Our regional care service lends walking aids to older people who tire on longer walks and on stairs.
We are tendering for a passive hip walking aid, worn over clothes at waist and thighs, that helps both legs swing forward and needs no charging.

1. Volume: 5,000 sets a year.
2. Help: three levels chosen by the wearer. With the leg trailing, the strongest must peak at 2.5 N m or more at each hip, the weakest at no more than 1.5 N m. Each hip joint is to be rated for 3.5 N m.
3. Movement: the wearer walks, climbs stairs and sits with level thighs without unfastening anything. The aid must not push against a seated thigh.
4. Fit: the first size suits waists of 900 to 1,000 mm. At the hip, nothing stands more than 65 mm out from the waist.
5. Mass: at most 1.3 kg a set.
6. Changing level: by hand, while worn, with no more than 1 N m.
7. Conditions: -10 to 45 °C, clothing lint, drops from 1 m, and one million strides per leg without routine greasing.
8. Closures: our stores hold 50 mm side-release buckles and 25 mm hook-and-loop tape, and the aid must use them. The waist closure must hold a 200 N pull.
9. Care: textiles that touch the wearer come off without tools for washing. Our workshop must be able to exchange worn units with hand tools, from as few different spares as possible.
10. Price: offers are compared on price; we aim at 190 euros a set, delivered.
11. Maker: a general manufacturer of aids with moulding, sewing, press, machining, tube and sheet shops, and regular suppliers of castings, forgings, springs, powder-metal parts, extrusions, rubber, heat treatment and plating.

**Design reasoning**

**What the leg asks for**

Help is wanted only while the thigh trails, and it has to be gone when the wearer sits. The trailing leg is the only source of energy, so it must charge a spring that gives the work back at toe-off. I aim for about 3.2 N m at the top level, which leaves room under the 3.5 N m rating for a spring that is 6% too strong.

At the shortest reach from hip axis to thigh strap, about 0.34 m, 3.5 N m is a side force of 3.5 / 0.34 = 10 N. The reaction goes into the belt.

**A cam, because sitting must cost nothing**

A torsion spring across the joint is the simplest answer. If it builds 3 N m over the 50° from 30° forward to 20° back, it also pushes with 3 × 60 / 50 = 3.6 N m when the thigh is 90° forward. That fails the seated wearer.

A cam that lifts a roller against a coil spring separates the two cases. The cam is round ahead of 30° forward. Behind that it rises 4 mm as a parabola over 50°, then levels out so that a long stride adds no torque.

The spring has 3 mm wire, a 17 mm mean diameter and 6.7 active coils: 81,500 × 3⁴ / (8 × 17³ × 6.7) = 25 N/mm. At 20° back the cam's slope is 2 × 4 / 50 = 0.16 mm per degree, or 9.2 mm per radian. Preloads of 1.8, 5.8 and 9.8 mm then give:

- low: 25 × 5.8 × 9.2 = 1.3 N m
- middle: 25 × 9.8 × 9.2 = 2.3 N m
- top: 25 × 13.8 × 9.2 = 3.2 N m

At the rear stop the lift is 5.5 mm, so at the top level the spring reaches 25 × 15.3 = 380 N.

**Keeping 380 N inside a moulded pod**

The price and the wish for few spares decide the housing. Machined aluminium would carry the load easily, but 20,000 shell halves a year suit moulding. I make the arm's slot and the stop posts symmetrical about the neck, so one inner and one outer PC-ABS shell serve both hips. They part in the arm's plane, have 2.2 mm walls and draft, and get their bearing seats bored after moulding.

The 3 mm steel arm is blanked. It sits between two sintered, hardened cam plates on a headed and ground shaft, in two 8 × 16 × 5 mm bearings. At the arm's 10 mm neck the full rating gives 3,500 / (3 × 10² / 6) = 70 MPa.

The cam pushes the follower sideways with about 345 × 9.2 / 24.5 = 130 N. Acetal sliding on PC-ABS would wear the shell, so the follower runs in grease on stainless liners held by the shells' ribs.

**Three levels from one knob**

A Tr 16 × 4 screw moves the spring's upper seat 4 mm a turn, exactly one level, and a sprung ball clicks once a turn. The lead angle is atan(4 / (π × 14)) = 5.2°, so a greased thread with friction above about 0.09 holds by itself. The aluminium nut bears on a 6 mm thick shoulder in the neck. Their contact ring runs from 20.8 to 22.8 mm diameter, 68 mm², so it sees 380 / 68 = 5.6 MPa. Backed right out, the screw leaves 1.3 mm of preload, 33 N, which a fitter can press in by hand.

**The pod's axis is not the hip joint**

The real joint lies below and behind the pod, by about 60 and 35 mm. A rod of fixed length would drag the strap along the thigh, so the rod telescopes by 133 mm.

One stage with 50 mm of overlap needs a sleeve of 183 mm, too long above the knee. An open sleeve would let the rod come out toward the knee. I use two stages in a closed sleeve 137 mm long: a 3.2 mm tail pin with a guide piston slides 51.5 mm out of the rod's bore, and the piston runs 81.5 mm in the sleeve.

Fully drawn out, the piston carries at most 10 × 124 / 57.5 = 21.6 N. It bends the pin at the gland by 21.6 × 53 = 1,140 N mm, or 355 MPa. That calls for a headed pin hardened to 36 HRC, with a cone and a 1 mm radius under its head.

The rod is 6.5 × 1.2 mm steel tube, bent in two planes to pass across the groin. Even the whole 3.5 N m gives 3,500 / 22.7 = 154 MPa in the plain tube. Its upper end turns in an acetal bush in the hinge block, so the leg can move sideways without a stop to lever on. A bracket at the sleeve's foot tilts 30° each way.

**Belt and hooks**

Bolting the units to the belt would keep it out of the wash. I hang each 2 mm aluminium hip plate on two spring-steel hooks, about 180 mm apart square to the hip axis, so the rated torque loads each with 3.5 / 0.18 = 19 N. The front hook presses down. The rear one is lifted, so it passes under the belt and turns up behind it.

A 1 mm PP stiffener spreads these loads over 5 mm foam. The webbings are stitched through the cloth face and the stiffener, so the foam carries no pull. Foam, stiffener, strap and pad are cut on steel-rule dies; face and webbing are cut by laser, which seals their edges.

Below the belt a foam cushion covered in loop cloth lies behind each hip plate. A strip of the 25 mm hook tape, trimmed to 20 mm to pass between the pod's screws, is glued to the plate and holds it.

**Bought parts**

Buckle, bearings, needle rollers, pins, screws, inserts and felt rings are catalogue items. There are no cables or hoses.

**Assembly and exchange**

Arm, cams, shaft and bearings go together first, then follower, spring, seat, screw and nut. Both groups are laid into the inner shell with the arm forward. The outer shell closes with four screws, and detent and knob follow.

The telescope is assembled through the sleeve's open foot, which is then closed by a welded cap. Two screws join the block to the arm and three hold the pod to its plate, so rod and pod are exchanged separately. The belt slides out of the hooks, the leg strap unthreads and the cushions peel off.

**Check against the brief**

1. Volume, 5,000 sets: the moulded, headed, sintered and blanked parts are chosen for it.
2. Help: not shown yet. The spring alone gives 3.2 N m at the top and 1.3 N m at the bottom with the aid's joint 20° back. A thigh 20° back turns that joint only an estimated 15° back, where the top level gives 25 × 13.0 × 8.3 = 2.7 N m; a spring with 7 coils would give 2.6 N m there, only 4% over the need. The margins are still small: a spring a tenth too strong and 1 mm too long gives 27.5 × 6.8 × 9.2 = 1.7 N m at the lowest level, and at the top level 3.7 N m, over the rating. One a tenth too weak leaves 0.9 × 2.7 = 2.4 N m at the top, too little. Springs are therefore tested on delivery, and refused above 155 N at 44 mm length or outside 330 to 365 N at 36 mm; that may raise their price. At these limits the lowest level gives 155 × 9.2 = 1.43 N m and the top level 365 × 9.2 = 3.36 N m at most. With the joint 15° back the spring is 0.8 mm longer, and the weakest still gives (330 - 0.8 × 25) × 8.3 = 2.57 N m. That leaves about 0.3 mm for errors in the lengths of the other parts. Friction is left out: the side thrust there is 310 × 8.3 / 23.7 = 109 N, so 0.08 on the liners eats the margin. The cam's steepest point must therefore move to 15° back, for 330 × 9.2 = 3.0 N m. The wearer's own hip gets less, as the aid's joint turns about 36° while the thigh turns 45°: 2.7 × 36 / 45 = 2.2 N m, and 3.0 × 36 / 45 = 2.4 N m with the changed cam. If the buyer counts the torque there, it is missed, and cam and spring must be laid out anew. Arm and rod carry 3.5 N m at the stresses above against a yield of 355 MPa, the pin against a tensile strength of about 1,100 MPa; the whole joint is to be tested.
3. Movement: walking and stairs are within the slide, to be tested on wearers. Sitting with level thighs is met by estimate on long thighs only, and missed on average ones, where the strap sits too low. A 119 mm sleeve slides 115 mm, which ends at a thigh angle of about 80°, an estimated 13 mm short, and would press on the strap. Level thighs thus need 115 + 13 = 128 mm of the 133 mm there are. Whether 5 mm are reserve enough is to be tried on seated wearers before the sleeve's mould is ordered. The cuff pin stays 18 mm above the sleeve's foot, so that the foot doesn't dig into the seated thigh. The price is a low strap, 18 mm nearer the knee than with the shorter sleeve and about 0.38 m from the wearer's hip joint. From hip joint to knee joint is about a quarter of the body's height, 0.41 m at 1.65 m, and the kneecap reaches about 0.03 m above the joint. The leg pad's lower edge lies at 0.38 + 0.02 = 0.40 m, so there it is on the kneecap. Worn 0.02 m higher it clears, but that takes 20 mm from a slide with 5 mm to spare. The rod's last bend must therefore move up by at least 20 mm, and the rod's way across the groin be laid out anew. Short thighs stay a weak spot even then, also to be tried. The cam doesn't push a seated thigh.
4. Fit: at 1,000 mm about 65 mm of each webbing tail is left beyond the buckle's bar, so the length is met. Above about 910 mm the tails come out from under their flaps, a weak spot. Hook position on large waists is to be tested. Stand-out is met standing still, about 57 mm at the knob and just over 60 mm at the rod's first bend. With the leg forward in a step it is missed: that bend then stands over 70 mm out. Seated it is missed too: the hinge block swings forward to about 72 mm from the line of the waist, and the rod ahead of it stands out further. I see no cheap cure, so the buyer is to be asked whether the 65 mm also apply to a walking and a seated wearer.
5. Mass: estimated at 1.0 to 1.2 kg, to be weighed.
6. Knob: estimated at 0.78 N m at most, with a friction of 0.1. At 0.15 the 380 N at the rear stop need 380 × 7 × 0.4 = 1.06 N m, a miss; with the leg forward 245 N need 0.69 N m. The instructions must ask for that posture; to be tested.
7. Temperature, lint, drops and life: to be tested, with the tail pin and the neck's shoulder watched first.
8. Closures: both stock sizes are used. At 200 N the face alone sees 200 / (54 × 0.5) = 7.4 MPa; the seams are to be tested.
9. Care: met. Belt and leg straps come off without tools, and so do the foam cushions behind the hip plates. Glued on, these could only be wiped, so hook-and-loop tape holds them, at the cost of 1.5 mm of thickness. Units are exchanged with hand tools. The welded telescope can't be opened and is replaced with its rod. Plates, arms and rods are still handed.
10. Price: not costed, so the 190 euros aren't shown; parts, assembly and delivery must be added up before the offer. Shared shells, blanked plates, headed pins and catalogue parts serve it.
11. Maker: the work fits the shops and suppliers named, with the headed pins and shafts bought as cold forgings. Only the paint on arms and hooks needs a further supplier.

**Too far out when walking and seated**

The model that follows has no cure for the stand-out in walking and sitting, and its strap still sits too low on average thighs. Its release waits for the buyer's answers on the first and on the torque, for the changed cam, for a rod with a higher bend, and for the trials on seated wearers.

design.py (build123d, millimetres) builds the pieces and their assembly, and ends with product, the parts list, where each made piece names the folder of its shop programs. Part 1 of 2:

FILE: design.py
"""Passive hip walking aid: a padded belt and two sprung hip units, each with a thigh rod and a leg strap."""

import functools
import math
from bisect import bisect
from itertools import accumulate

from build123d import *


LEFT, RIGHT = SIDES = (1, -1)  # the wearer's; +x is the left, -y the front
BASE = (Align.CENTER, Align.CENTER, Align.MIN)
TOP = (Align.CENTER, Align.CENTER, Align.MAX)
DRAFT = 0.6

# Axes
HIP_X, HIP_Z = 167, 471.6  # the hip axis in the pod's seam
TOE = 24  # the pods are turned in toward the front
LEAN = 37  # the necks lean back
ARM_SET = 20  # the arm ahead of the hanging thigh
HIP_RANGE, TILT_RANGE = (-35, 125), (-30, 30)  # the stops lie beyond a long stride and a squat
SIDE_RANGE = (-15, 110)  # the leg ends this swing: the hinge has no stop, so that no posture can lever on the arm

HIP_SWING = {LEFT: -10, RIGHT: 6}
SIDE_SWING = {LEFT: 1, RIGHT: 7}
ROD_DEPTH = {LEFT: 10, RIGHT: 49}  # the rod's end below the top of the collar
SWIVEL = {LEFT: 77, RIGHT: 102}
CUFF_TILT = {LEFT: 16, RIGHT: -6}

# Hip plate; s runs backward along it from the hip axis, heights count from that axis
PLATE_T, PLATE_STAND = 2, 18
PLATE_FLAT = (-19, 31)
FRONT_ROLL, REAR_ROLL = (70, 29), (50, 50)  # radius, angle
FRONT_HOOK, REAR_HOOK = -107, 92
PLATE_UPPER = [(-106, 61), (-91, 59), (-72, 50), (-53, 40), (-37, 35), (-20, 37), (-2, 47), (14, 62), (27, 79), (44, 91), (68, 90), (90, 83)]
PLATE_LOWER = [(90, 55), (71, 51), (53, 36), (42, 9), (33, -18), (17, -36), (-4, -43), (-22, -41), (-37, -27), (-51, -7), (-68, 13), (-86, 26), (-106, 33)]
PLATE_TIP = 12
MOUNTS, MOUNT_HOLE = [(2, 22), (-26, 0), (2, -22)], 4.5  # three M4, in the pod's frame
PLATE_WINDOWS = [(30, 22)]  # behind the pod: place along its neck, size
CUSHION_SIZE, CUSHION_AT, CUSHION_NOTCH = (48, 52, 8), (6, -10), 13
CUSHION_TAPE, TAPE_AT = (20, 44, 1.5), (1.5, -10)  # hook tape, glued to the plate between the pod's screws
HOOK_W, HOOK_T, HOOK_R, HOOK_DROP, HOOK_FOOT = 24, 0.8, 3.2, 43, 14
HOOK_INNER, HOOK_SLACK, HOOK_FREE, HOOK_FLARE = 28, 3, 10, (6, 25)  # the crown is HOOK_SLACK wider than the belt; off it, the inner leg stands HOOK_FREE degrees closer
REAR_HOOK_W, HOOK_LIP, LIP_PLAY = 15, (14, 9), 0.5  # the spring lifts the rear hook, so it passes under the belt and turns up behind it: length, lean
POST_PITCH, POST_D, POST_HEAD = 12, 5, (10, 1.2)

# Belt; q runs along it from the middle of the buckle, depths count in from the plate's inner face
FRONT_R, LOIN_ROLL, BACK_R = 108, (80, 38), 260
BELT_TURN = 28  # it is worn with the buckle this far to the right
CLOTH_T, WEB_T, STIFFENER_T, FOAM_T, NAP = 0.5, 1, 1, 5, 0.15  # NAP: between a tape and its own tail
FLAP_DEPTH = HOOK_T + CLOTH_T
TAIL_DEPTH = FLAP_DEPTH + CLOTH_T
WEB_DEPTH = TAIL_DEPTH + WEB_T + NAP
FACE_DEPTH = WEB_DEPTH + WEB_T
LINING_DEPTH = FACE_DEPTH + CLOTH_T
STIFFENER_DEPTH = LINING_DEPTH + CLOTH_T
FOAM_DEPTH = STIFFENER_DEPTH + STIFFENER_T
BELT_DEPTH = FOAM_DEPTH + FOAM_T + CLOTH_T
BELT_LOW, PAD_TOP, FACE_TOP, BELT_RISE = 21, (90, 112), (82, 104), (128, 235)
PAD_START, FACE_START, WEB_END = 28, 100, 175  # each webbing is box-stitched from FACE_START to WEB_END, through face, lining and stiffener
TAIL_END = 170
STIFFENER_SPINE = (345, 30)  # behind the rear hooks it narrows: from where, height
STIFFENER_VENTS = (20, range(167, 280, 27), (50, 80))  # between the webbing's seam and the spine: size, places from each end, heights
FLAP_START, FLAP_RAMP = 120, (200, 216)  # behind the tail the flap comes down on the face
FLAP_END, FLAP_EDGE = 226, [(238, 76), (228, 52), (204, 35), (170, 25)]  # its round end: where it leaves the upper binding, and from there down
PAD_CORNER, BINDING_W = 15, 7
WEB_W, WEB_LOW = 50, 24
BUCKLE_H, BUCKLE_T, BUCKLE_BAR, BAR_D = 58, 10, 31, 4  # for 50 mm webbing

# Pod; x runs up the neck from the hip axis. Rows: x, half width, half thickness, fullness, depth of the hollows beside the neck's spine
POD_R, WALL = 37, 2.2
POD_ROWS = [(0, 37, 17, 2.6, 0), (10, 38, 17, 2.6, 0), (20, 38, 17, 2.6, 0.3), (33, 37, 17, 2.5, 1.2), (45, 35.5, 16.5, 2.4, 2.2), (53, 33, 16.5, 2.3, 2.6), (59, 28, 16, 2.1, 2.2),
            (64, 22, 16, 2, 1), (68, 17.5, 16, 2, 0), (74, 16, 15.5, 2, 0), (81, 15, 15, 2, 0), (96.5, 14.8, 14.8, 2, 0)]
HOLLOW_Y, HOLLOW_W = 18, 9  # where each hollow is deepest, and its half width
NECK_TOP = POD_ROWS[-1][0]
NECK_SHOULDER, NECK_BORE, NECK_FILLET = 6, 20.8, 1.2  # the ring that bears the spring's force, close to the wall
SLOT_W, SLOT_END = 4.2, 14.5
LIP_SPAN, LIP_H = (20, 66), 1.2
RIB_T, RIB_CLEAR, CROSS_RIBS, HUB_RIBS = 1.3, 5.2, (24, 33), (130, 180, 230)
SHOULDER_POST, POST_SPIGOT, POST_SEAT, POST_FLOOR, PILOT_FLOORS = (52, 18), 6.5, 4.5, 6.5, (12, 10)
STOP_RADIUS, STOP_D, STOP_H = 28, 10.5, 6
INSERT_D, INSERT_L = 5, 6  # the hole for an M4 heat-set insert; its knurl of 5.5 melts into the wall, and is drawn at the hole's size

BEARING_BORE, BEARING_D, BEARING_W, BEARING_RING = 8, 16, 5, 10.6  # 688
HUB_D, HUB_L, HUB_PRESS, CAM_PRESS, END_PLAY = 10, 12, 0.03, 0.02, 0.1
SHOULDER_D, SHOULDER_T = 12, 1.2  # cams and arm are pressed against it
CAM_T, CAM_BASE, CAM_RISE, CAM_SPAN, CAM_START = 3, 14, 4, 50, 30
CAM_EASE, CAM_OVERRUN = 20, 8  # behind the stride the flank levels out; it runs on past the stop
DOWEL_D, DOWEL_L, DOWEL_AT, CAM_TAIL = 4, 8, (12, -68), 6
ROLLER_D, ROLLER_W, ROLLER_PIN, ROLLER_RING = 13, 10, (5, 16), 7.6
FORK_W, FORK_CHEEK, FORK_BELOW, FORK_CROWN, FORK_T, FORK_RELIEF = 21, 3, 5.5, 7, 3, (7.8, 2)
FORK_STOCK, FORK_PLAY = 0.3, 0.2  # a side: the cheeks are milled flat, and slide on the liners in silicone grease, which the shells bear
LINER_SPAN, LINER_H, LINER_T, LINER_NOTCH = (15, 38), 21, 0.8, (8, 10)  # stainless; the notches clear the cams
LINER_BACK, GUIDE_T, GUIDE_POST = FORK_W / 2 + FORK_PLAY + LINER_T, 1.6, 2.6  # a rib backs each liner, and two grooved posts hold its ends
GUIDE_ROD, GUIDE_BOSS, PLASTIC_PRESS = (5, 45), (9, 9), 0.08
SPRING_WIRE, SPRING_D, SPRING_FREE, SPRING_COILS, PRELOAD = 3, 20, 49.8, 6.7, 5.8  # at the middle level; with the screw backed out even a short spring still presses
SPIGOT_D, SEAT_T, SEAT_NOSE, SEAT_TUBE = 13.4, 2, 5, 14
THREAD_D, LEAD, THREAD_TIP, THREAD_DEPTH, THREAD_ENTRY = 16, 4, 1.45, 2.25, 1.3  # Tr 16 x 4; its ends are chamfered to the root
FLANGE_D, FLANGE_T, RELIEF, SCREW_BORE, DRIVE_SLOT = 23, 1.5, 3.2, (8, 13), (3, 2.5)  # bore and slots: size, depth
KNOB_TRAVEL, STOP_RIB = 4.5, 1.6  # each way from the middle level, until the flange meets the nut or the rib
NUT_D, NUT_L, NUT_MOUTH, PEG_HOLE, PEG_AT = 25, 8, 16.8, (4.2, 2.2), 3.2  # the pegs stand low, clear of the shoulder's fillet
NUT_NOSE, NUT_EDGE = (20, 5.5), 1.1  # the nose keeps the thread's grease off the shells; the chamfer clears their fillet
LEAD_IN = 0.6  # on the nut, its pegs and the ribs behind the liners
DETENT_X, DETENT_HOLE, BALL_D, DETENT_DEPTH, DETENT_SPRING = 93.6, 3.4, 3, 0.6, (0.4, 3, 4.7, 3)  # wire, outside, free length, coils
DETENT_GROOVE_D = 10  # a shallow arc: its flanks lift the dry ball without wedging it in its hole
ROLLER_X = CAM_BASE + ROLLER_D / 2
SPRING_FOOT = ROLLER_X + FORK_CROWN + FORK_T
SPRING_TOP = SPRING_FOOT + SPRING_FREE - PRELOAD
SCREW_FOOT = SPRING_TOP + SEAT_T
NUT_FOOT = NECK_TOP - NECK_SHOULDER - NUT_L
KNOB_CEILING = NECK_TOP + KNOB_TRAVEL + 0.5
SEAT_BORE, SEAT_FLOOR = BEARING_D - PLASTIC_PRESS, HUB_L / 2 + BEARING_W + END_PLAY  # bored after moulding

# Knob
KNOB_D, KNOB_H, KNOB_BORE, KNOB_TOP, KNOB_RIBS, KNOB_FLUTE = 38, 17, 31, 2, 36, 0.6
KNOB_BOSS, KNOB_HOLE, KNOB_SINK = (11.4, 2.5), 3.4, 6.9  # a flush M3 screw holds it on
BALL_R = KNOB_BORE / 2 + DETENT_DEPTH - BALL_D / 2

# Swing arm; it hangs along -y with its front edge on x = 0
ARM_T, ARM_HUB, ARM_NECK, ARM_FOOT, FOOT_ANGLE = 3, 12.5, 10, (3, -69), 43
ARM_HEEL, ARM_STEP = (25, -43), -47
ARM_WINDOW, ARM_REACH = (26, 14), 31  # radius and size; length of the edge that meets the rear stop
ARM_FAN = sum(HIP_RANGE) - 2 * (LEAN - ARM_SET)  # between its two stop edges
# Hinge block and rod
BLOCK_PITCH, BLOCK_H, BLOCK_T, BLOCK_EDGE, ROD_HEIGHT = 17, 14, 19, 0.4, 12.3
BLOCK_BORE, BORE_END = 11, -11  # H7
BUSH_AT, BUSH_L, BUSH_SLIP, BUSH_PLAY, BUSH_LEAD = -10, 23, 0.06, 0.15, 0.4  # it slips into the block, either way round
KEY_PIN, KEY_HOLE, BUSH_GROOVE = (4, 8), 4.1, (8.3, 4.2)  # a pin under the arm stands in a groove all round the bush's middle: floor, width
KEY_AT = BUSH_AT + BUSH_L / 2
ROD_FLOAT = 0.2  # each way: the head of the rod's end screw lies between the bush and the bore's floor
ROD_D, ROD_WALL, ROD_BEND_R = 6.5, 1.2, 30  # drawn steel tube
ROD_RUNS, ROD_BENDS, ROD_PLANES = (64, 140, 158), (50, 59), (63, 80)  # corner to corner; angles; turn of each bend's plane
ROD_THREAD, ROD_TAPS = 5, ((0.8, 10, 13), (0.5, 6.5, 8.5))  # at the hinge and at the gland: pitch, depth of thread, depth of the core drill
# Tail, all: a pin that slides out of the rod's bore. Its piston guides the sleeve while the rod stands high, and the sleeve's floor pushes it home when the wearer sits
TAIL_D, TAIL_PLAY, TAIL_HEAD, TAIL_THREAD = 3.2, 0.1, (3.8, 30), (2.5, 0.45)  # the head runs in the rod, and stops on the gland
TAIL_CONE, TAIL_BLEND = 60, 1  # every stride bends the pin under its head, so a cone and a radius lead into the shank; the gland is countersunk to suit
GLAND_D, GLAND_T, GLAND_L, GLAND_RELIEF, GLAND_SLOT = 6.4, 1.5, 5, (4.3, 1.2), (1, 0.8)
PISTON_T, PISTON_PLAY, PISTON_EDGE, PISTON_MOUTH = 3, 0.15, 0.3, (2.6, 0.6)  # its mouth is counterbored for the run-out of the pin's thread
# Sleeve; depths count down from the top of the collar
SLEEVE_D, SLEEVE_END, SLEEVE_PITCH, SLEEVE_NOSE = 12, 144, 1, (10.4, 3)  # M12 x 1
COLLAR_D, COLLAR_L, COLLAR_NOSE, COLLAR_BLENDS = 17, 19, (11, 4), (1.2, 2.2)
SLEEVE_TOP, COLLAR_TAP = 7, 9.5  # the collar is screwed down on the sleeve's top
GUIDE_END, GUIDE_L, SLIDE_PLAY = 58, 6, 0.25  # the rod runs in the collar and in the sleeve's waist, whose lower end stops the piston
FOOT_CORE, FOOT_BORE, FOOT_MOUTH = 7.2, 8.8, 9.3  # the piston's way, as moulded and as drilled
CAP_T, CAP_SPIGOT, CAP_DRAIN = 1.3, 1.5, 1.5  # the cap is welded into the foot; its spigot is drawn as melted, at the bore's size
WIPER = (6, 9, 2.5)  # felt ring on the rod: bore, outside, length
ROD_SHALLOWEST, ROD_DEEPEST = 5, SLEEVE_END - CAP_SPIGOT - PISTON_T - GLAND_T
TAIL_TRAVEL = GUIDE_END - ROD_SHALLOWEST - GLAND_T
CUFF_PIN, CUFF_DEPTH, PIN_BACK = (3, 18), 126, 7.8  # the pin passes behind the sleeve
PIN_PRESS, PIN_PLAY = 0.05, 0.2  # in the sleeve's lugs; in the bracket, which turns on it
LUG_R, LUG_T, LUG_PLAY = 3, 2.4, 0.3
# Cuff
BRACKET_H, BRACKET_R, BRACKET_T, BRACKET_CHEEK, BRACKET_BAR, BRIDGE_H = 37, 9, 3.4, 2.6, 17, 10
BRACKET_BACK = LUG_R + LUG_PLAY + BRACKET_T / 2
STRAP_W, STRAP_T, STRAP_R, STRAP_TAIL = 25, 1.5, 69, 99  # hook-and-loop tape; the tails end so many degrees from the front
TAB_L, TAB_SEAM, TAB_DIP = 48, 12, 2.5  # length; sewn length; angle at which it comes down on the strap
TAB_R = STRAP_R + 2 * STRAP_T + NAP
LEG_PAD_W, LEG_PAD_T, LEG_PAD_GAP, LEG_PAD_TAPER = 42, 4, 45, 22


def sin(a):
    return math.sin(math.radians(a))


def cos(a):
    return math.cos(math.radians(a))


def tan(a):
    return math.tan(math.radians(a))


def polar(r, a):
    return Vector(r * cos(a), r * sin(a))


# ---------------------------------------------------------------- bent strips

class Course:
    """The middle line of a bent strip in plan: a start, a heading and legs of (length, turn to the left)."""

    def __init__(self, start, heading, legs):
        self.start, self.heading, self.legs = Vector(start), heading, legs
        self.marks = [0, *accumulate(length for length, _ in legs)]
        self.length = self.marks[-1]

    @classmethod
    def round_wheels(cls, wheels, first, last):
        """A band round wheels (centre, radius; negative for clockwise), from one heading to another."""
        legs, heading = [], first
        for (centre, r), following in zip(wheels, [*wheels[1:], None]):
            leaving = last
            if following:
                span, step = following[0] - centre, following[1] - r
                leaving = math.degrees(math.atan2(span.Y, span.X) - math.asin(step / span.length))
            turn = (leaving - heading) % math.copysign(360, r)
            legs.append((math.radians(turn) * r, turn))
            if following:
                legs.append((math.sqrt(span.length**2 - step**2), 0))
            heading = leaving
        return cls(wheels[0][0] + polar(wheels[0][1], first - 90), first, legs)

    def at(self, s, right=0):
        """Point and heading at s, set off to the right."""
        point, heading = self.start, self.heading
        for k, (length, turn) in enumerate(self.legs):
            run = s - self.marks[k] if s <= self.marks[k + 1] or k == len(self.legs) - 1 else length
            bent = turn * run / length
            point += polar(2 * length / math.radians(turn) * sin(bent / 2) if turn else run, heading + bent / 2)
            heading += bent
            if s <= self.marks[k + 1]:
                break
        return point + polar(right, heading - 90), heading

    def part(self, s0, s1, right=0):
        """The stretch from s0 to s1, set off to the right."""
        ends, legs = [min(s0, 0), *self.marks[1:-1], max(s1, self.length)], []
        for (length, turn), a, b in zip(self.legs, ends, ends[1:]):
            if (run := min(b, s1) - max(a, s0)) > 1e-6:
                legs.append((run + math.radians(turn * run / length) * right, turn * run / length))
        return Course(*self.at(s0, right), legs)

    def stepped(self, s0, s1, right):
        """The same course, but set off to the right from s1 on; two arcs and a short straight lead over from s0."""
        (a, first), (b, last), r = self.at(s0), self.at(s1, right), math.copysign(s1 - s0, -right)
        over = Course.round_wheels([(a + polar(r, first + 90), r), (b - polar(r, last + 90), -r)], first, last)
        return Course(self.start, self.heading, self.part(0, s0).legs + over.legs + self.part(s1, self.length, right).legs)

    def mirrored(self):
        return Course((-self.start.X, self.start.Y), 180 - self.heading, [(length, -turn) for length, turn in self.legs])

    def face(self, s, height, right=0):
        """The plane that lies on the strip there: x along it, y up, z to its right."""
        point, heading = self.at(s, right)
        return Plane(point + Vector(0, 0, height), x_dir=polar(1, heading), z_dir=polar(1, heading - 90))


def bent_strip(course, t, blank):
    """The flat blank (x along the course, y up) laid on the course, t thick, with its edges square to the sheet."""
    box, stock = blank.bounding_box(), course.part(-1, course.length + 1)
    plain = box.size.X * box.size.Y - blank.area < 0.01
    stock, extra = (course, 0) if plain else (stock, 1)
    with BuildPart() as strip:
        with BuildSketch(Plane.XY.offset(box.min.Y - extra)):
            with BuildLine():
                for right in (-t / 2, t / 2):
                    for (_, turn), a, b in zip(stock.legs, stock.marks, stock.marks[1:]):
                        p, q, r = (stock.at(s, right)[0] for s in (a, (a + b) / 2, b))
                        ThreePointArc(p, q, r) if turn else Line(p, r)
                for s in (0, stock.length):
                    Line(stock.at(s, -t / 2)[0], stock.at(s, t / 2)[0])
            make_face()
        extrude(amount=box.size.Y + 2 * extra, dir=(0, 0, 1))
    if plain:
        return strip.part
    knife = []
    for edge in blank.face().outer_wire().edges():
        count = max(8, round(edge.length / (1.5 if course.length < 200 else 4)))
        flat = [edge @ (k / count) for k in range(count + 1)]
        rails = [Edge.make_spline([course.face(p.X, p.Y, right).origin for p in flat], parameters=list(range(count + 1))) for right in (-t / 2 - 0.2, t / 2 + 0.2)]
        knife.append(Face.make_surface_from_curves(*rails))
    return min(strip.part.solid().split(Shell(knife), keep=Keep.ALL), key=lambda s: s.bounding_box().size.Z)


# ---------------------------------------------------------------- frames

HIP = Plane((HIP_X, 0, HIP_Z), x_dir=(sin(TOE), cos(TOE), 0), z_dir=(cos(TOE), -sin(TOE), 0)).location
WAIST = Pos(0, 0, HIP_Z)
UP_NECK = Rot(0, 90, 0) * Rot(0, 0, 90)  # z up the neck, x along the pod's y
OVER = Rot(180, 0, 0)


def sided(place, side, flat=False):
    """A place on the left, or its mirror image: there y is turned round, or z for a flat piece."""
    if side == LEFT:
        return place
    plane, image = Plane(place), lambda v: Vector(-v.X, v.Y, v.Z)
    return Plane(image(plane.origin), x_dir=image(plane.x_dir), z_dir=image(plane.z_dir) * (-1 if flat else 1)).location


def lift(swing):
    """The follower's lift at a hip angle: none ahead of CAM_START, a parabola over the stride, and a second one that levels out behind it."""
    back = max(CAM_START - swing, 0)
    past = min(max(back - CAM_SPAN, 0), CAM_EASE)
    return CAM_RISE * ((min(back, CAM_SPAN) / CAM_SPAN) ** 2 + past * (2 - past / CAM_EASE) / CAM_SPAN)


def rod_path():
    """Start, corners and end of the left rod, and the way that its first bend goes."""
    plane = ROD_PLANES[0]
    points, heading, toward = [Vector(BUSH_AT - ROD_FLOAT, 0, 0)], Vector(1, 0, 0), Vector(0, cos(plane), -sin(plane))
    first = toward
    for run, angle in zip(ROD_RUNS, (*ROD_BENDS, 0)):
        points.append(points[-1] + heading * run)
        heading, toward = heading * cos(angle) + toward * sin(angle), toward * cos(angle) - heading * sin(angle)
        toward = toward.rotate(Axis((0, 0, 0), heading), ROD_PLANES[1])
    return points, first


def rod_end():
    """At the rod's lower end: z up its last run, y on the outside of its last bend."""
    _, a, b, end = rod_path()[0]
    return Plane(end, x_dir=(b - a).cross(b - end), z_dir=b - end).location


class Unit:
    """Where the links of one hip unit stand."""

    def __init__(self, side):
        arm = HIP * Rot(0, 0, -ARM_SET - HIP_SWING[side])
        block = arm * Pos(*ARM_FOOT, ARM_T / 2) * Rot(0, 0, -90 - FOOT_ANGLE) * Pos(BLOCK_PITCH / 2, 0, 0)
        rod = block * Pos(0, 0, ROD_HEIGHT) * Rot(SIDE_SWING[side], 0, 0)
        sleeve = rod * rod_end() * Pos(0, 0, ROD_DEPTH[side]) * Rot(0, 0, SWIVEL[side])
        self.side, self.lift = side, lift(HIP_SWING[side])
        self.hip, self.arm = sided(HIP, side, flat=True), sided(arm, side, flat=True)
        self.pod = sided(HIP * Rot(0, 0, 90 - LEAN), side)
        self.block, self.rod, self.rod_end = sided(block, side), sided(rod, side), sided(rod * rod_end(), side)
        self.tail = self.rod_end * Pos(0, 0, -GLAND_T - TAIL_TRAVEL)
        self.sleeve = sided(sleeve * Rot(0, 0, 90), side) * Rot(0, 0, -90)
        self.cuff = self.sleeve * Pos(0, -PIN_BACK, -CUFF_DEPTH) * Rot(CUFF_TILT[side], 0, 0)
        self.roller = self.pod * Pos(ROLLER_X + self.lift, 0, 0)
        self.hooks = [sided(WAIST * plate_course().face(s - PLATE_START, top - HOOK_DROP, -PLATE_T / 2).location * Rot(0, 0, 90), side) * Rot(0, 0, -90)
                      for s, top in zip((FRONT_HOOK, REAR_HOOK), PAD_TOP)]

    def neck(self, x):
        return self.pod * Pos(x, 0, 0) * UP_NECK

    def detent(self, r):
        return self.pod * Pos(DETENT_X, r, 0) * Rot(-90, 0, 0)


# ---------------------------------------------------------------- belt

PLATE_START, PLATE_END = PLATE_UPPER[0][0] - PLATE_TIP, PLATE_UPPER[-1][0] + PLATE_TIP


@functools.cache
def waist_wheels():
    """Centre and radius of each arc of the plates' inner face, from the front round the left to the back."""
    def hip_wheel(s, r):
        p = (HIP * Pos(s, 0, -PLATE_STAND - PLATE_T / 2 - r)).position
        return Vector(p.X, p.Y), r - PLATE_T / 2

    def on_middle(wheel, heading, r):
        return Vector(0, (wheel[0] + polar(wheel[1] - r, heading - 90)).Y - (wheel[0] + polar(wheel[1] - r, heading - 90)).X * tan(heading)), r

    groin, flank = hip_wheel(PLATE_FLAT[0], FRONT_ROLL[0]), hip_wheel(PLATE_FLAT[1], REAR_ROLL[0])
    rear = 90 - TOE + REAR_ROLL[1]
    loin = flank[0] + polar(flank[1] - LOIN_ROLL[0], rear - 90) + polar(HOOK_W + 10, rear), LOIN_ROLL[0]
    return [on_middle(groin, 90 - TOE - FRONT_ROLL[1], FRONT_R), groin, flank, loin, on_middle(loin, rear + LOIN_ROLL[1], BACK_R)]


@functools.cache
def waist():
    """Once round the waist, from the middle of the front by the left."""
    left = waist_wheels()
    return Course.round_wheels(left + [(Vector(-c.X, c.Y), r) for c, r in left[-2::-1]], 0, 360)


@functools.cache
def plate_course():
    middle = waist().part(0, waist().length / 2, PLATE_T / 2)
    axis = middle.marks[3] - PLATE_FLAT[0]
    return middle.part(axis + PLATE_START, axis + PLATE_END)


def belt_course(start, depth, t, end=None):
    """From q = start round the back to the same place on the other side, or to q = end."""
    return waist().part(start - BELT_TURN, (end or waist().length - start) - BELT_TURN, -depth - t / 2)


def belt_top(q, tops):
    """A layer's upper edge: low in front and high behind."""
    u = min(max((min(q, waist().length - q) - BELT_RISE[0]) / (BELT_RISE[1] - BELT_RISE[0]), 0), 1)
    return tops[0] + (tops[1] - tops[0]) * u * u * (3 - 2 * u)


def belt_layer(start, depth, t, tops, low=None, corner=0):
    """A layer's course, thickness and flat blank; without low, only a binding along its upper edge."""
    course, whole = belt_course(start, depth, t), waist().length
    rise = [BELT_RISE[0] + (BELT_RISE[1] - BELT_RISE[0]) * k / 8 for k in range(9)]
    with BuildSketch() as blank:
        with BuildLine():
            for drop in (0,) if low else (0, BINDING_W):
                left, right = ([(belt_course(start, depth, t, q).length, belt_top(q, tops) - drop) for q in row] for row in (rise, [whole - q for q in rise[::-1]]))
                for row in (left, right):
                    Spline(*row, tangents=((1, 0), (1, 0)))
                for a, b in (((0, tops[0] - drop), left[0]), (left[-1], right[0]), (right[-1], (course.length, tops[0] - drop))):
                    Line(a, b)
            for x in (0, course.length):
                Line((x, tops[0]), (x, low or tops[0] - BINDING_W))
            if low:
                Line((0, low), (course.length, low))
        make_face()
        if corner:
            fillet([blank.vertices().sort_by_distance((x, tops[0], 0))[0] for x in (0, course.length)], corner)
    return course, t, blank.sketch


def oblong(length, low, high, corner=0):
    with BuildSketch() as blank:
        with Locations((length / 2, (low + high) / 2)):
            RectangleRounded(length, high - low, corner) if corner else Rectangle(length, high - low)
    return blank.sketch


def padding(depth, t, low=BELT_LOW + CLOTH_T):
    """A layer that fills the lining."""
    return belt_layer(PAD_START + CLOTH_T, depth, t, [top - CLOTH_T for top in PAD_TOP], low, PAD_CORNER - CLOTH_T)


def belt_pad():
    return padding(FOAM_DEPTH, FOAM_T)


def belt_stiffener():  # from end to end and from edge to edge, so that every hook bears on it
    course, t, whole = padding(STIFFENER_DEPTH, STIFFENER_T)
    (start, spine), high = STIFFENER_SPINE, PAD_TOP[1] - BELT_LOW
    with BuildSketch() as blank:
        add(whole)
        with Locations((course.length / 2, BELT_LOW + high / 2)), GridLocations(0, high + spine, 1, 2):
            RectangleRounded(waist().length - 2 * start, high, spine / 2, mode=Mode.SUBTRACT)
    return course, t, blank.sketch


def stiffener_vents():
    (d, places, heights), length = STIFFENER_VENTS, belt_course(PAD_START + CLOTH_T, STIFFENER_DEPTH, STIFFENER_T).length
    return [(s, height, d) for place in places for s in (place, length - place) for height in heights]


def lining_room(below):
    """Pad and stiffener as one, carried on below the belt."""
    return bent_strip(*padding(STIFFENER_DEPTH, STIFFENER_T + FOAM_T, BELT_LOW - below))


def belt_band(grow, low, high):
    """The lined pad between two heights, with grow added all round it."""
    t = BELT_DEPTH - LINING_DEPTH + 2 * grow
    course = belt_course(PAD_START - grow, LINING_DEPTH - grow, t)
    return bent_strip(course, t, oblong(course.length, low, high))


def belt_face():
    return belt_layer(FACE_START, FACE_DEPTH, CLOTH_T, FACE_TOP, BELT_LOW + BINDING_W)


def upper_binding():
    return belt_layer(FACE_START, FACE_DEPTH - CLOTH_T, CLOTH_T, FACE_TOP)


def flap(side, binding=False):
    """The side panel that covers a tail, or the binding of its round end. It is sewn on there, and lifts from the face's loop cloth to let the tail in."""
    turn = side * BELT_TURN
    level = waist().part(FLAP_START - turn, FLAP_EDGE[0][0] + 2 - turn, -FLAP_DEPTH - CLOTH_T / 2)
    along = lambda q: waist().part(FLAP_START - turn, q - turn, -FLAP_DEPTH - CLOTH_T / 2).length
    course = level.stepped(*map(along, FLAP_RAMP), FLAP_DEPTH + CLOTH_T - FACE_DEPTH)
    top = [(along(q), belt_top(q, FACE_TOP) - BINDING_W - 0.5) for q in (FLAP_START + (FLAP_END - FLAP_START) * k / 5 for k in range(6))]
    edge = [top[-1], *((along(q), height) for q, height in FLAP_EDGE)]
    with BuildSketch() as blank:
        with BuildLine():
            rim = Spline(*edge)
            if binding:
                inner = Spline(*(rim @ (k / 8) + (rim % (k / 8)).cross(Vector(0, 0, 1)) * BINDING_W for k in range(9)))
                for end in (0, 1):
                    Line(rim @ end, inner @ end)
            else:
                Spline(*top)
                Polyline(edge[-1], (0, edge[-1][1]), top[0])
        make_face()
    start = blank.sketch.bounding_box().min.X
    course = course.part(start, course.length, CLOTH_T * binding)
    return course if side == LEFT else course.mirrored(), CLOTH_T, Pos(-start, 0) * blank.sketch


def buckle_bar(side):
    """The middle of the bar that each webbing goes round."""
    return waist().at(side * BUCKLE_BAR - BELT_TURN, BAR_D / 2 - WEB_DEPTH + 0.1)[0]


def webbing(side):
    """From its tail under the flap, round the bar of the buckle's ladder lock, and back to its seam on the face."""
    wheels, far, bar = waist_wheels()[:3], waist().marks[5], buckle_bar(side)
    tail, run, heading = TAIL_DEPTH + WEB_T / 2, WEB_DEPTH + WEB_T / 2, waist().at(far)[1]
    out = [(c, tail - r) for c, r in wheels[::-1]]
    if side == RIGHT:  # the front hook stands next to the buckle, and holds the tail down
        out[-1] = waist().at(waist().marks[1], 8 - tail)[0], 8
    loop = Course.round_wheels([*out, (Vector(side * bar.X, bar.Y), -(BAR_D + WEB_T) / 2), *((c, r - run) for c, r in wheels)], heading + 180, heading)
    short = lambda q, depth: waist().part(q - side * BELT_TURN, far, -depth).length
    course = loop.part(short(TAIL_END, tail), loop.length - short(WEB_END, run))
    return course if side == LEFT else course.mirrored(), WEB_T, oblong(course.length, WEB_LOW, WEB_LOW + WEB_W)


def make_belt_lining():
    """Mesh that covers pad and stiffener on both sides, at their ends and over their top."""
    with BuildPart() as lining:
        add(bent_strip(*belt_layer(PAD_START, LINING_DEPTH, BELT_DEPTH - LINING_DEPTH, PAD_TOP, BELT_LOW + CLOTH_T, PAD_CORNER)))
        add(lining_room(1), mode=Mode.SUBTRACT)
    return lining.part


def make_belt_pad():
    return bent_strip(*belt_pad())


def make_belt_stiffener():
    course, t, blank = belt_stiffener()
    with BuildPart() as stiffener:
        add(bent_strip(course, t, blank))
        with Locations(*(course.face(s, height) for s, height, _ in stiffener_vents())):
            Cylinder(STIFFENER_VENTS[0] / 2, 6 * t, mode=Mode.SUBTRACT)
    return stiffener.part


def make_belt_face():
    return bent_strip(*belt_face())


def make_upper_binding():
    return bent_strip(*upper_binding())


def make_lower_binding():
    """Folded round the lower edge, where it closes the lining."""
    with BuildPart() as binding:
        add(belt_band(CLOTH_T, BELT_LOW, BELT_LOW + BINDING_W))
        add(belt_band(0, BELT_LOW + CLOTH_T, PAD_TOP[0]), mode=Mode.SUBTRACT)
    return binding.part


def make_left_flap():
    return bent_strip(*flap(LEFT))


def make_right_flap():
    return bent_strip(*flap(RIGHT))


def make_left_flap_binding():
    return bent_strip(*flap(LEFT, binding=True))


def make_right_flap_binding():
    return bent_strip(*flap(RIGHT, binding=True))


def make_left_webbing():
    return bent_strip(*webbing(LEFT))


def make_right_webbing():
    return bent_strip(*webbing(RIGHT))


def buckle_place():
    """x from the right bar to the left one, y up, z away from the wearer."""
    left, right = buckle_bar(LEFT), buckle_bar(RIGHT)
    along = (left - right).normalized()
    return WAIST * Plane((left + right) / 2 + Vector(0, 0, WEB_LOW + WEB_W / 2), x_dir=along, z_dir=along.cross(Vector(0, 0, 1))).location


def buckle_half(x0, x1, bar):
    """The body of a buckle half from x0 to x1, with its webbing window and bar."""
    with BuildPart() as half:
        with BuildSketch(Plane.XY.offset(-BAR_D / 2)):
            with Locations(((x0 + x1) / 2, 0)):
                RectangleRounded(x1 - x0, BUCKLE_H, 4)
        extrude(amount=BUCKLE_T)
        fillet(half.faces().sort_by(Axis.Z)[-1].edges(), 2)
        way = math.copysign(1, bar)
        with Locations((bar, 0, 0)):
            Box(BAR_D + 8, WEB_W + 1, 3 * BUCKLE_T, mode=Mode.SUBTRACT)
            with Locations((way * 10, 0, 3.2)):
                Box(20, WEB_W + 1, BUCKLE_T, align=TOP, mode=Mode.SUBTRACT)
            Cylinder(BAR_D / 2, WEB_W + 2, rotation=(90, 0, 0))
    return half.part


def make_buckle_socket():
    with BuildPart() as socket:
        add(buckle_half(-BUCKLE_BAR - 9, 15, -BUCKLE_BAR))
        with Locations((-3, 0, BUCKLE_T / 2 - BAR_D / 2)):
            Box(38, BUCKLE_H - 5, BUCKLE_T - 4, mode=Mode.SUBTRACT)
        with BuildSketch(Plane.XY.offset(-BUCKLE_T)):
            with Locations((-6, BUCKLE_H / 2), (-6, -BUCKLE_H / 2)):
                RectangleRounded(19, 14, 4)
        extrude(amount=3 * BUCKLE_T, mode=Mode.SUBTRACT)
    return socket.part


def make_buckle_plug():
    edge = BUCKLE_H / 2
    with BuildPart() as plug:
        add(buckle_half(15, BUCKLE_BAR + 10, BUCKLE_BAR))
        with BuildSketch(Plane.XY.offset(0.1)):
            with BuildLine():
                Polyline((16, edge - 2.6), (3.5, edge - 2.6), (3.5, edge - 1), (-4, edge - 1), (-18, edge - 6), (-18, edge - 9), (-4, edge - 6), (16, edge - 6), close=True)
            make_face()
            mirror(about=Plane.XZ)
            with Locations((0, 0)):
                Rectangle(32, 8)
        extrude(amount=BUCKLE_T - 4.2, dir=(0, 0, 1))
    return plug.part


# ---------------------------------------------------------------- hip plate and hooks

def mount_points():
    """The pod's three screws, as s and height on the plate."""
    return [Vector(at).rotate(Axis.Z, 90 - LEAN) for at in MOUNTS]


def plate_holes():
    posts = [(s, top - HOOK_DROP + way * POST_PITCH / 2, POST_D + 0.3) for s, top in zip((FRONT_HOOK, REAR_HOOK), PAD_TOP) for way in (1, -1)]
    windows = [(x * sin(LEAN), x * cos(LEAN), d) for x, d in PLATE_WINDOWS]
    return [(s - PLATE_START, height, d) for s, height, d in posts + [(p.X, p.Y, MOUNT_HOLE) for p in mount_points()] + windows]


def hip_plate(side):
    with BuildSketch() as blank:
        with BuildLine():
            upper, lower = ([(s - PLATE_START, height) for s, height in row] for row in (PLATE_UPPER, PLATE_LOWER))
            Spline(*upper, tangents=((1, 0), (1, 0)), tangent_scalars=(1, 1))
            Spline(*lower, tangents=((-1, 0), (-1, 0)), tangent_scalars=(1, 1))
            for a, b, way in ((upper[-1], lower[0], 1), (upper[0], lower[-1], -1)):
                x = a[0] + way * PLATE_TIP
                RadiusArc(a, (x, a[1] - PLATE_TIP), way * PLATE_TIP)
                Line((x, a[1] - PLATE_TIP), (x, b[1] + PLATE_TIP))
                RadiusArc((x, b[1] + PLATE_TIP), b, way * PLATE_TIP)
        make_face()
    return plate_course() if side == LEFT else plate_course().mirrored(), PLATE_T, blank.sketch


def make_left_hip_plate():
    with BuildPart() as plate:
        add(bent_strip(*hip_plate(LEFT)))
        for s, height, d in plate_holes():
            with Locations(plate_course().face(s, height)):
                Cylinder(d / 2, 2 * PLATE_T, mode=Mode.SUBTRACT)
    return plate.part


def make_right_hip_plate():
    return mirror(make_left_hip_plate(), Plane.YZ)


def hook_foot(rear):
    """How far the outer leg runs straight below the middle of the posts."""
    return PAD_TOP[1] - HOOK_DROP - BELT_LOW + LIP_PLAY - HOOK_R if rear else HOOK_FOOT


def belt_hook(rear):
    """Up the outside from below the posts, over the belt and down its lining, with a flared tip. The rear one begins behind the belt's lower edge."""
    r, crown, foot = HOOK_R + HOOK_T / 2, BELT_DEPTH + HOOK_SLACK - HOOK_T - 2 * HOOK_R, hook_foot(rear)
    bend, pinch = (lambda angle: (math.radians(abs(angle)) * r, angle)), math.degrees(math.asin(HOOK_SLACK / HOOK_INNER))
    legs = [(foot + HOOK_DROP - HOOK_R, 0), bend(90), (crown, 0), bend(90 + pinch), (HOOK_INNER, 0), bend(-HOOK_FLARE[1]), (HOOK_FLARE[0], 0)]
    course, width = Course((-HOOK_T / 2, -foot), 90, legs), REAR_HOOK_W if rear else HOOK_W
    if rear:
        lip = Course((0, 0), -90 - HOOK_LIP[1], [(HOOK_LIP[0], 0), bend(90 + HOOK_LIP[1]), (crown, 0), bend(90)])
        course = Course(course.start - lip.at(lip.length)[0], lip.heading, lip.legs + legs)
    with BuildSketch() as blank:
        add(oblong(course.length, -width / 2, width / 2))
        fillet(blank.vertices().group_by(Axis.X)[0], 5 if rear else 10)
        fillet(blank.vertices().group_by(Axis.X)[-1], 5)
    return course, HOOK_T, blank.sketch


def hook_holes(rear):
    middle = belt_hook(rear)[0].marks[4 * rear] + hook_foot(rear)
    return [(middle + way * POST_PITCH / 2, 0, POST_D + 0.2) for way in (1, -1)]


def pierced_hook(rear):
    with BuildPart() as hook:
        add(bent_strip(*belt_hook(rear)))
        for s, height, d in hook_holes(rear):
            with Locations(belt_hook(rear)[0].face(s, height)):
                Cylinder(d / 2, 2 * HOOK_T, mode=Mode.SUBTRACT)
    return hook.part


def make_front_hook():
    return pierced_hook(False)


def make_rear_hook():
    return pierced_hook(True)


def cushion_blank():
    with BuildSketch() as blank:
        RectangleRounded(*CUSHION_SIZE[:2], 20)
        for p in mount_points()[1:]:  # notches that leave the pod's screws free
            at = p - Vector(CUSHION_AT)
            SlotCenterPoint(at * 1.5, at, CUSHION_NOTCH, mode=Mode.SUBTRACT)
    return blank.sketch


def make_hip_cushion():
    with BuildPart() as cushion:
        extrude(cushion_blank(), CUSHION_SIZE[2] / 2, both=True)
    return cushion.part


def make_cushion_tape():
    """Its hooks hold the loop cloth that covers the cushion."""
    with BuildPart() as tape:
        Box(*CUSHION_TAPE)
    return tape.part


# ---------------------------------------------------------------- pod shells

@functools.cache
def pod_rows(wall):
    """Sections at even steps, wall inside the skin; the round end is the first row turned about the hip axis."""
    given = POD_ROWS[:-1] if wall else POD_ROWS
    slope = lambda k: (given[min(k + 1, len(given) - 1)][1] - given[max(k - 1, 0)][1]) / (given[min(k + 1, len(given) - 1)][0] - given[max(k - 1, 0)][0])
    rows = [(x, w - wall * math.hypot(1, slope(k) if k else 0), h - wall, n, dip) for k, (x, w, h, n, dip) in enumerate(given)]
    _, r, h, n, _ = rows[0]
    rows = [(-r * cos(a), r * sin(a), h * (1 - cos(a) ** n) ** (1 / n), n, 0) for a in (6, 12, 20, 30, 40, 52, 64, 77)] + rows
    steps = [math.hypot(b[0] - a[0], b[1] - a[1]) for a, b in zip(rows, rows[1:])]
    rates = [[(v - u) / step for u, v in zip(a, b)] for a, b, step in zip(rows, rows[1:], steps)]
    slopes = [rates[0], *([2 * p * q / (p + q) if p * q > 0 else 0 for p, q in zip(a, b)] for a, b in zip(rates, rates[1:])), rates[-1]]
    marks, out, count = [0, *accumulate(steps)], [], 36
    for i in range(count + 1):
        k = min(bisect(marks, s := marks[-1] * i / count), len(steps)) - 1
        t, step = (s - marks[k]) / steps[k], steps[k]
        out.append([(1 + 2 * t) * (1 - t) ** 2 * a + t * (1 - t) ** 2 * step * p + t * t * (3 - 2 * t) * b + t * t * (t - 1) * step * q
                    for a, b, p, q in zip(rows[k], rows[k + 1], slopes[k], slopes[k + 1])])
    return out


def pod_section(x, w, h, n, dip, floor):
    """Half a rounded section on the seam; its sides lean in by the draft."""
    lean, turns = tan(1.5) * h, [k * 180 / 400 for k in range(401)]
    rise = [sin(t) ** (2 / n) if 0 < t < 180 else 0 for t in turns]
    fine = [Vector(x, (w - lean * r) * math.copysign(abs(cos(t)) ** (2 / n), cos(t)), floor + (h - floor) * r) for t, r in zip(turns, rise)]
    fine = [p - Vector(0, 0, dip * r * math.exp(-((abs(p.Y) - HOLLOW_Y) / HOLLOW_W) ** 2)) for p, r in zip(fine, rise)]
    run = [0, *accumulate((b - a).length for a, b in zip(fine, fine[1:]))]
    spots = [(bisect(run, s := run[-1] * k / 12) - 1, s) for k in range(1, 12)]
    points = [fine[0], *(fine[i] + (fine[i + 1] - fine[i]) * ((s - run[i]) / (run[i + 1] - run[i])) for i, s in spots), fine[-1]]
    ways = [Vector(0, -lean, way * h).normalized() * (run[-1] / 12) for way in (1, -1)]
    return Wire([Edge.make_spline(points, ways, parameters=list(range(13)), scale=False), Edge.make_line(fine[-1], fine[0])])


def between(x0, x1):
    """What lies between two stations of the pod, with draft on both end faces."""
    with BuildPart() as slab:
        with BuildSketch():
            with Locations(((x0 + x1) / 2, 0)):
                Rectangle(x1 - x0, 3 * POD_R)
        extrude(amount=PLATE_STAND, taper=DRAFT)
    return slab.part


@functools.cache
def pod_body(wall=0):
    """Half of the pod's skin, or the room inside it."""
    body = Solid.make_loft([pod_section(*row, -0.5 * bool(wall)) for row in pod_rows(wall)])
    return body if wall else body.split(Plane((NECK_TOP - 0.06, 0, 0), z_dir=(cos(DRAFT), 0, sin(DRAFT))), keep=Keep.BOTTOM)


def rim_band(outer, inner, span):
    """Two bands along the seam, between two depths from the skin."""
    rim = [Vector(x, w) for x, w, *_ in pod_rows(0)]
    edge = Edge.make_spline(rim)
    stations = [u / 90 for u in range(91) if span[0] < (edge @ (u / 90)).X < span[1]]
    with BuildSketch() as bands:
        with BuildLine():
            rails = [[edge @ u + (edge % u).cross(Vector(0, 0, 1)) * depth for u in stations] for depth in (outer, inner)]
            for rail in rails:
                Spline(*rail)
            for k in (0, -1):
                Line(rails[0][k], rails[1][k])
        make_face()
        mirror(about=Plane.XZ)
    return bands.sketch


def stop_post():
    """Where the rubber stops stand, so that the arm's two edges meet them at the ends of its swing."""
    p = polar(STOP_RADIUS, 180 + LEAN - ARM_SET - HIP_RANGE[1] - math.degrees(math.asin(STOP_D / 2 / STOP_RADIUS)))
    return p.X, p.Y


def posts():
    return [(x, way * y) for x, y in (stop_post(), SHOULDER_POST) for way in (1, -1)]


def stud(at, d, z0, z1, draft=DRAFT):
    """A drafted round, d across at z0, that grows toward z1 (or shrinks, with a negative draft)."""
    plane, high = Plane((*at, z0), z_dir=(0, 0, math.copysign(1, z1 - z0))), abs(z1 - z0)
    return Solid.make_cone(d / 2, d / 2 + high * tan(draft), high, plane) if draft else Solid.make_cylinder(d / 2, high, plane)


def rib(a, b, z, t=RIB_T):
    """A drafted rib from a to b that hangs from the shell down to z."""
    a, b = Vector(*a), Vector(*b)
    grow = (PLATE_STAND - z) * tan(DRAFT)
    plane = Plane((a + b) / 2, x_dir=b - a, z_dir=(0, 0, 1))
    return Solid.make_loft([Wire.make_rect((b - a).length + 2 * g, t + 2 * g, plane.offset(h)) for g, h in ((0, z), (grow, PLATE_STAND))], ruled=True)


def nut_pocket(bore):
    """It ends in a fillet and a square face, so that the nut bears on the shoulder all round."""
    seat = NUT_FOOT + NUT_L
    with BuildPart() as pocket:
        with BuildSketch() as half:
            Polygon((0, 0), (seat, 0), (seat, bore), (0, bore), align=None)
            fillet(half.vertices().sort_by_distance((seat, bore, 0))[0], NECK_FILLET)
        revolve(axis=Axis.X)
        add(between(NUT_FOOT - 0.3, NECK_TOP), mode=Mode.INTERSECT)
    return pocket.part


def liner_posts(way):
    """The posts at the ends of one liner, with the grooves that it slides into."""
    (first, last), lip = LINER_SPAN, LINER_BACK - LINER_T - 0.2
    with BuildPart() as grooved:
        for x in (first - 0.2, last + 0.2):
            add(rib((x, way * (lip - 1.5)), (x, way * (LINER_BACK + 1)), RIB_CLEAR + 0.3, GUIDE_POST))
        with BuildSketch(Plane.XY.offset(LINER_H / 2 + 0.15)):
            with Locations(((first + last) / 2, way * (lip + 2))):
                Rectangle(last - first + 0.3, 4)
        extrude(amount=-LINER_H / 2, taper=-4, mode=Mode.SUBTRACT)
    return grooved.part

@functools.cache
def shell_room(inner):
    """The inside of a shell, with the ribs and bosses that stand in it."""
    guide, guide_span, bore = LINER_BACK + (LINER_H / 2 - RIB_CLEAR) * tan(DRAFT), (LINER_SPAN[0] - 1.8, LINER_SPAN[1] + 1.8), NUT_D / 2 + 0.15
    seat, stop = SEAT_BORE / 2, SCREW_FOOT - KNOB_TRAVEL - 0.12 - STOP_RIB / 2
    with BuildPart() as room:
        add(pod_body(WALL))
        add(Solid.make_cylinder(bore - 0.5, NECK_TOP, Plane.YZ) & between(stop, NUT_FOOT + 1))  # the flange's way
        add(nut_pocket(bore))
        with BuildPart(mode=Mode.SUBTRACT):
            add(stud((0, 0), BEARING_D + 4, HUB_L / 2, PLATE_STAND, 1.5))  # bearing boss
            add(rib((BEARING_D / 2, 0), (ROLLER_X + FORK_CROWN - 0.6, 0), ROLLER_W / 2 + FORK_CHEEK + 0.45))  # keeps the follower central and its pin in
            for way in (1, -1):
                add(rib(*((x, way * (guide + GUIDE_T / 2)) for x in guide_span), RIB_CLEAR, GUIDE_T))  # backs the liner
                add(liner_posts(way))
                for x in CROSS_RIBS:
                    add(rib((x, way * (guide + 1)), (x, way * 40), RIB_CLEAR + 0.5))
            for a in HUB_RIBS:
                add(rib(polar(BEARING_D / 2 + 1, a), polar(POD_R, a), 7))
            for x, y in posts():
                add(stud((x, y), 9.4 if inner else POST_SPIGOT + 0.8, STOP_H / 2, PLATE_STAND))
                add(rib((x, y), (x, math.copysign(40, y)), STOP_H / 2 + 0.6))
            for x, y in posts()[:2]:  # these take the arm's blow on its stops
                add(rib((x, y), (CROSS_RIBS[0], y), STOP_H / 2 + 0.9))
            add(rib((stop, -POD_R), (stop, POD_R), -1, STOP_RIB))  # the screw's inner stop
            for at in MOUNTS if inner else ():
                add(stud(at, 2 * INSERT_D, PLATE_STAND - INSERT_L - 3.5, PLATE_STAND))
            peg, tip = PEG_HOLE[0] / 2 - 0.15, NUT_D / 2 - PEG_HOLE[1] + 0.4  # it keeps the nut from turning
            add(Pos(NUT_FOOT + PEG_AT, 0, 0) * turned((0, tip), (peg - LEAD_IN, tip), (peg, tip + LEAD_IN), (peg + 0.07, PLATE_STAND), (0, PLATE_STAND)))
            add(turned((0, 0), (seat + 0.5, 0), (seat + 0.45, HUB_L / 2), (seat - 0.2, HUB_L / 2 + 1), (seat - 0.3, SEAT_FLOOR), (0, SEAT_FLOOR)), mode=Mode.SUBTRACT)
            add(stud((0, 0), BEARING_D - 1.5, 0, PLATE_STAND + 1, -1.5), mode=Mode.SUBTRACT)
        with BuildSketch(Plane.XY.offset(RIB_CLEAR - 0.1)):  # lead-in for the liners
            with Locations((sum(guide_span) / 2, 0)):
                Rectangle(guide_span[1] - guide_span[0] + 3, 2 * (guide + LEAD_IN))
        extrude(amount=2 * LEAD_IN + 0.3, taper=30)
        add(Solid.make_cylinder(SPRING_D / 2 + 0.5, NECK_TOP, Plane.YZ) & between(stop - STOP_RIB, stop + STOP_RIB))
        if inner:
            extrude(Pos(0, 0, -0.3) * rim_band(WALL / 2 - 0.1, WALL + 0.8, (LIP_SPAN[0] - 2, LIP_SPAN[1] + 2)), LIP_H + 0.5, dir=(0, 0, 1))
    return room.part


def shell_openings(inner):
    """The arm's slot, the nut's way through the neck's shoulder, and the detent's hole."""
    with BuildPart() as openings:
        with BuildSketch(Plane.XY.offset(-1)):
            with Locations((SLOT_END, 0)):
                Rectangle(SLOT_END + POD_R + 8, 2 * POD_R + 12, align=(Align.MAX, Align.CENTER))
        extrude(amount=SLOT_W / 2 + 1, taper=5)
        for plane, r, length in ((Plane.YZ.offset(NUT_FOOT + 1), NECK_BORE / 2, NUT_L + NECK_SHOULDER), (Plane((DETENT_X, 0, 0), z_dir=(0, -1 if inner else 1, 0)), DETENT_HOLE / 2, KNOB_BORE / 2)):
            with Locations(plane):
                Cylinder(r, length, align=BASE)
            with Locations(plane.offset(length)):
                Cone(r, 0, r / 2, align=BASE)
    return openings.part


def outer_shell_spigots():
    """What reaches across the seam: the lip, and the four screw spigots that locate the shells."""
    with BuildPart() as spigots:
        extrude(Pos(0, 0, 0.3) * rim_band(WALL / 2 + 0.05, WALL - 0.2, LIP_SPAN), LIP_H + 0.3, dir=(0, 0, -1))
        for at in posts():
            add(stud(at, POST_SPIGOT - 0.16, -POST_SEAT, STOP_H / 2 + 0.5, 1))
    return spigots.part


def outer_shell_pilots():
    """For the shell screws; each is stepped at its mouth, which starts the screw and stiffens the core pin."""
    return [stud(at, 2.3, PILOT_FLOORS[k // 2], -POST_SEAT - 1) + stud(at, 3, 2.5 - POST_SEAT, -POST_SEAT - 1) for k, at in enumerate(posts())]


def inner_shell_pads():
    return [stud(at, 2 * INSERT_D - 0.6, PLATE_STAND, PLATE_STAND - INSERT_L - 2, 1) for at in MOUNTS]


def inner_shell_sockets():
    return [stud(at, POST_SPIGOT, POST_SEAT, 0, 2) + stud(at, 3.3, POST_FLOOR, 0) for at in posts()]


def inner_shell_wells():
    """From the body side: wells for the screw heads, holes for the inserts."""
    return [stud(at, 6.1, POST_FLOOR, PLATE_STAND + 1) for at in posts()] + [stud(at, INSERT_D - 0.12, PLATE_STAND - INSERT_L - 1.5, PLATE_STAND + 1) for at in MOUNTS]


def make_outer_shell():
    with BuildPart() as shell:
        add(pod_body())
        add(shell_room(False), mode=Mode.SUBTRACT)
        add(shell_openings(False), mode=Mode.SUBTRACT)
        add(outer_shell_spigots())
        add(outer_shell_pilots(), mode=Mode.SUBTRACT)
        Cylinder(SEAT_BORE / 2, SEAT_FLOOR, align=BASE, mode=Mode.SUBTRACT)
    return shell.part


def make_inner_shell():
    with BuildPart() as shell:
        add(pod_body())
        add(inner_shell_pads())
        add(shell_room(True), mode=Mode.SUBTRACT)
        add(shell_openings(True), mode=Mode.SUBTRACT)
        add(inner_shell_sockets() + inner_shell_wells(), mode=Mode.SUBTRACT)
        Cylinder(SEAT_BORE / 2, SEAT_FLOOR, align=BASE, mode=Mode.SUBTRACT)
    return shell.part


def turned(*outline):
    """A half section of (radius, z), revolved about z."""
    with BuildPart() as part:
        with BuildSketch(Plane.XZ):
            Polygon(*outline, align=None)
        revolve(axis=Axis.Z)
    return part.part


def ring(bore, outside, length, z=0):
    return turned((bore / 2, z), (outside / 2, z), (outside / 2, z + length), (bore / 2, z + length))


def make_stop_pad():
    slant = STOP_H * tan(DRAFT)
    return turned((POST_SPIGOT / 2 + slant, 0), (STOP_D / 2 + slant / 2, 0), (STOP_D / 2 - slant / 2, STOP_H), (POST_SPIGOT / 2, STOP_H))


# ---------------------------------------------------------------- cam drive

def cam_point(swing):
    """Where the roller touches the cam at a hip angle, in the arm's frame."""
    centre = lambda a: polar(ROLLER_X + lift(a), 90 - LEAN + ARM_SET + a)
    way = (centre(swing + 0.01) - centre(swing - 0.01)).normalized()
    return centre(swing) + Vector(-way.Y, way.X) * (ROLLER_D / 2)


def cam_blank():
    last = HIP_RANGE[0] - CAM_OVERRUN
    flank = [cam_point(last + (CAM_START - last) * k / 36) for k in range(37)]
    back = Course.round_wheels([(Vector(0, 0), CAM_BASE), (polar(*DOWEL_AT), CAM_TAIL), (flank[0], 0.001)], 180 - LEAN + ARM_SET + CAM_START, 90)
    with BuildSketch() as blank:
        with BuildLine():
            Spline(*flank)
            point = lambda s: back.at(s)[0]
            m = back.marks
            ThreePointArc(flank[-1], point(m[1] / 2), point(m[1]))
            Line(point(m[1]), point(m[2]))
            ThreePointArc(point(m[2]), point((m[2] + m[3]) / 2), point(m[3]))
            Line(point(m[3]), flank[0])
        make_face()
        fillet(blank.vertices().sort_by_distance(flank[0])[0], 2)
    return blank.sketch


def make_cam_plate():
    with BuildPart() as cam:
        extrude(cam_blank(), CAM_T / 2, both=True)
        Hole((HUB_D + HUB_PRESS - CAM_PRESS) / 2)
        with Locations(polar(*DOWEL_AT)):
            Hole(DOWEL_D / 2)
    return cam.part


def shaft_outline():
    """The shaft as (radius, z) from end to end; its hub has a lead-in below and a shoulder above."""
    journal, hub, end, seat = BEARING_BORE / 2, (HUB_D + HUB_PRESS) / 2, HUB_L / 2 + BEARING_W, ARM_T / 2 + CAM_T
    return [(journal - 0.4, -end), (journal, 0.4 - end), (journal, -HUB_L / 2), (hub - 0.4, -HUB_L / 2), (hub, 1.2 - HUB_L / 2), (hub, seat), (SHOULDER_D / 2, seat),
            (SHOULDER_D / 2, seat + SHOULDER_T), (hub, seat + SHOULDER_T), (hub - 0.2, HUB_L / 2), (journal, HUB_L / 2), (journal, end - 0.4), (journal - 0.4, end)]


def make_pivot_shaft():
    outline = shaft_outline()
    return turned((0, outline[0][1]), *outline, (0, outline[-1][1]))


def arm_holes():
    return [Vector(*ARM_FOOT) + polar(k * BLOCK_PITCH, -90 - FOOT_ANGLE) for k in (0, 1)]


def arm_window():
    return polar(ARM_WINDOW[0], ARM_FAN / 2 - 90)


def arm_blank():
    heel = polar(ARM_REACH, ARM_FAN - 90)
    waist_front, waist_rear = Vector(0, -20), polar(19, ARM_FAN - 90)
    with BuildSketch() as blank:
        Polygon((0, ARM_FOOT[1]), (ARM_NECK, ARM_FOOT[1]), (ARM_NECK, ARM_STEP), ARM_HEEL, heel, waist_rear, polar(ARM_HUB - 0.5, 10), polar(ARM_HUB - 0.5, 215), waist_front, align=None)
        Circle(ARM_HUB)
        with Locations(Pos(sum(arm_holes(), Vector()) / 2) * Rot(0, 0, 90 - FOOT_ANGLE)):
            SlotCenterToCenter(BLOCK_PITCH, BLOCK_H)
        for corner, r in ((ARM_HEEL, 10), ((ARM_NECK, ARM_STEP), 5), (heel, 2), (waist_rear, 5), (waist_front, 5), ((0, ARM_FOOT[1] + BLOCK_H / 2), 3)):
            fillet(blank.vertices().sort_by_distance(Vector(corner))[0], r)
    return blank.sketch


def swing_arm(side):
    with BuildPart() as arm:
        extrude(arm_blank(), ARM_T / 2, both=True)
        Hole(HUB_D / 2)
        with Locations(polar(*DOWEL_AT)):
            Hole(DOWEL_D / 2)
        with Locations(arm_window()):
            Hole(ARM_WINDOW[1] / 2)
        for at in arm_holes():  # M3 countersunk from the body side
            with Locations(Plane(at - Vector(0, 0, side * ARM_T / 2), z_dir=(0, 0, -side))):
                CounterSinkHole(1.6, 3.4, counter_sink_angle=90)
    return arm.part


def make_left_swing_arm():
    return swing_arm(LEFT)


def make_right_swing_arm():
    return swing_arm(RIGHT)
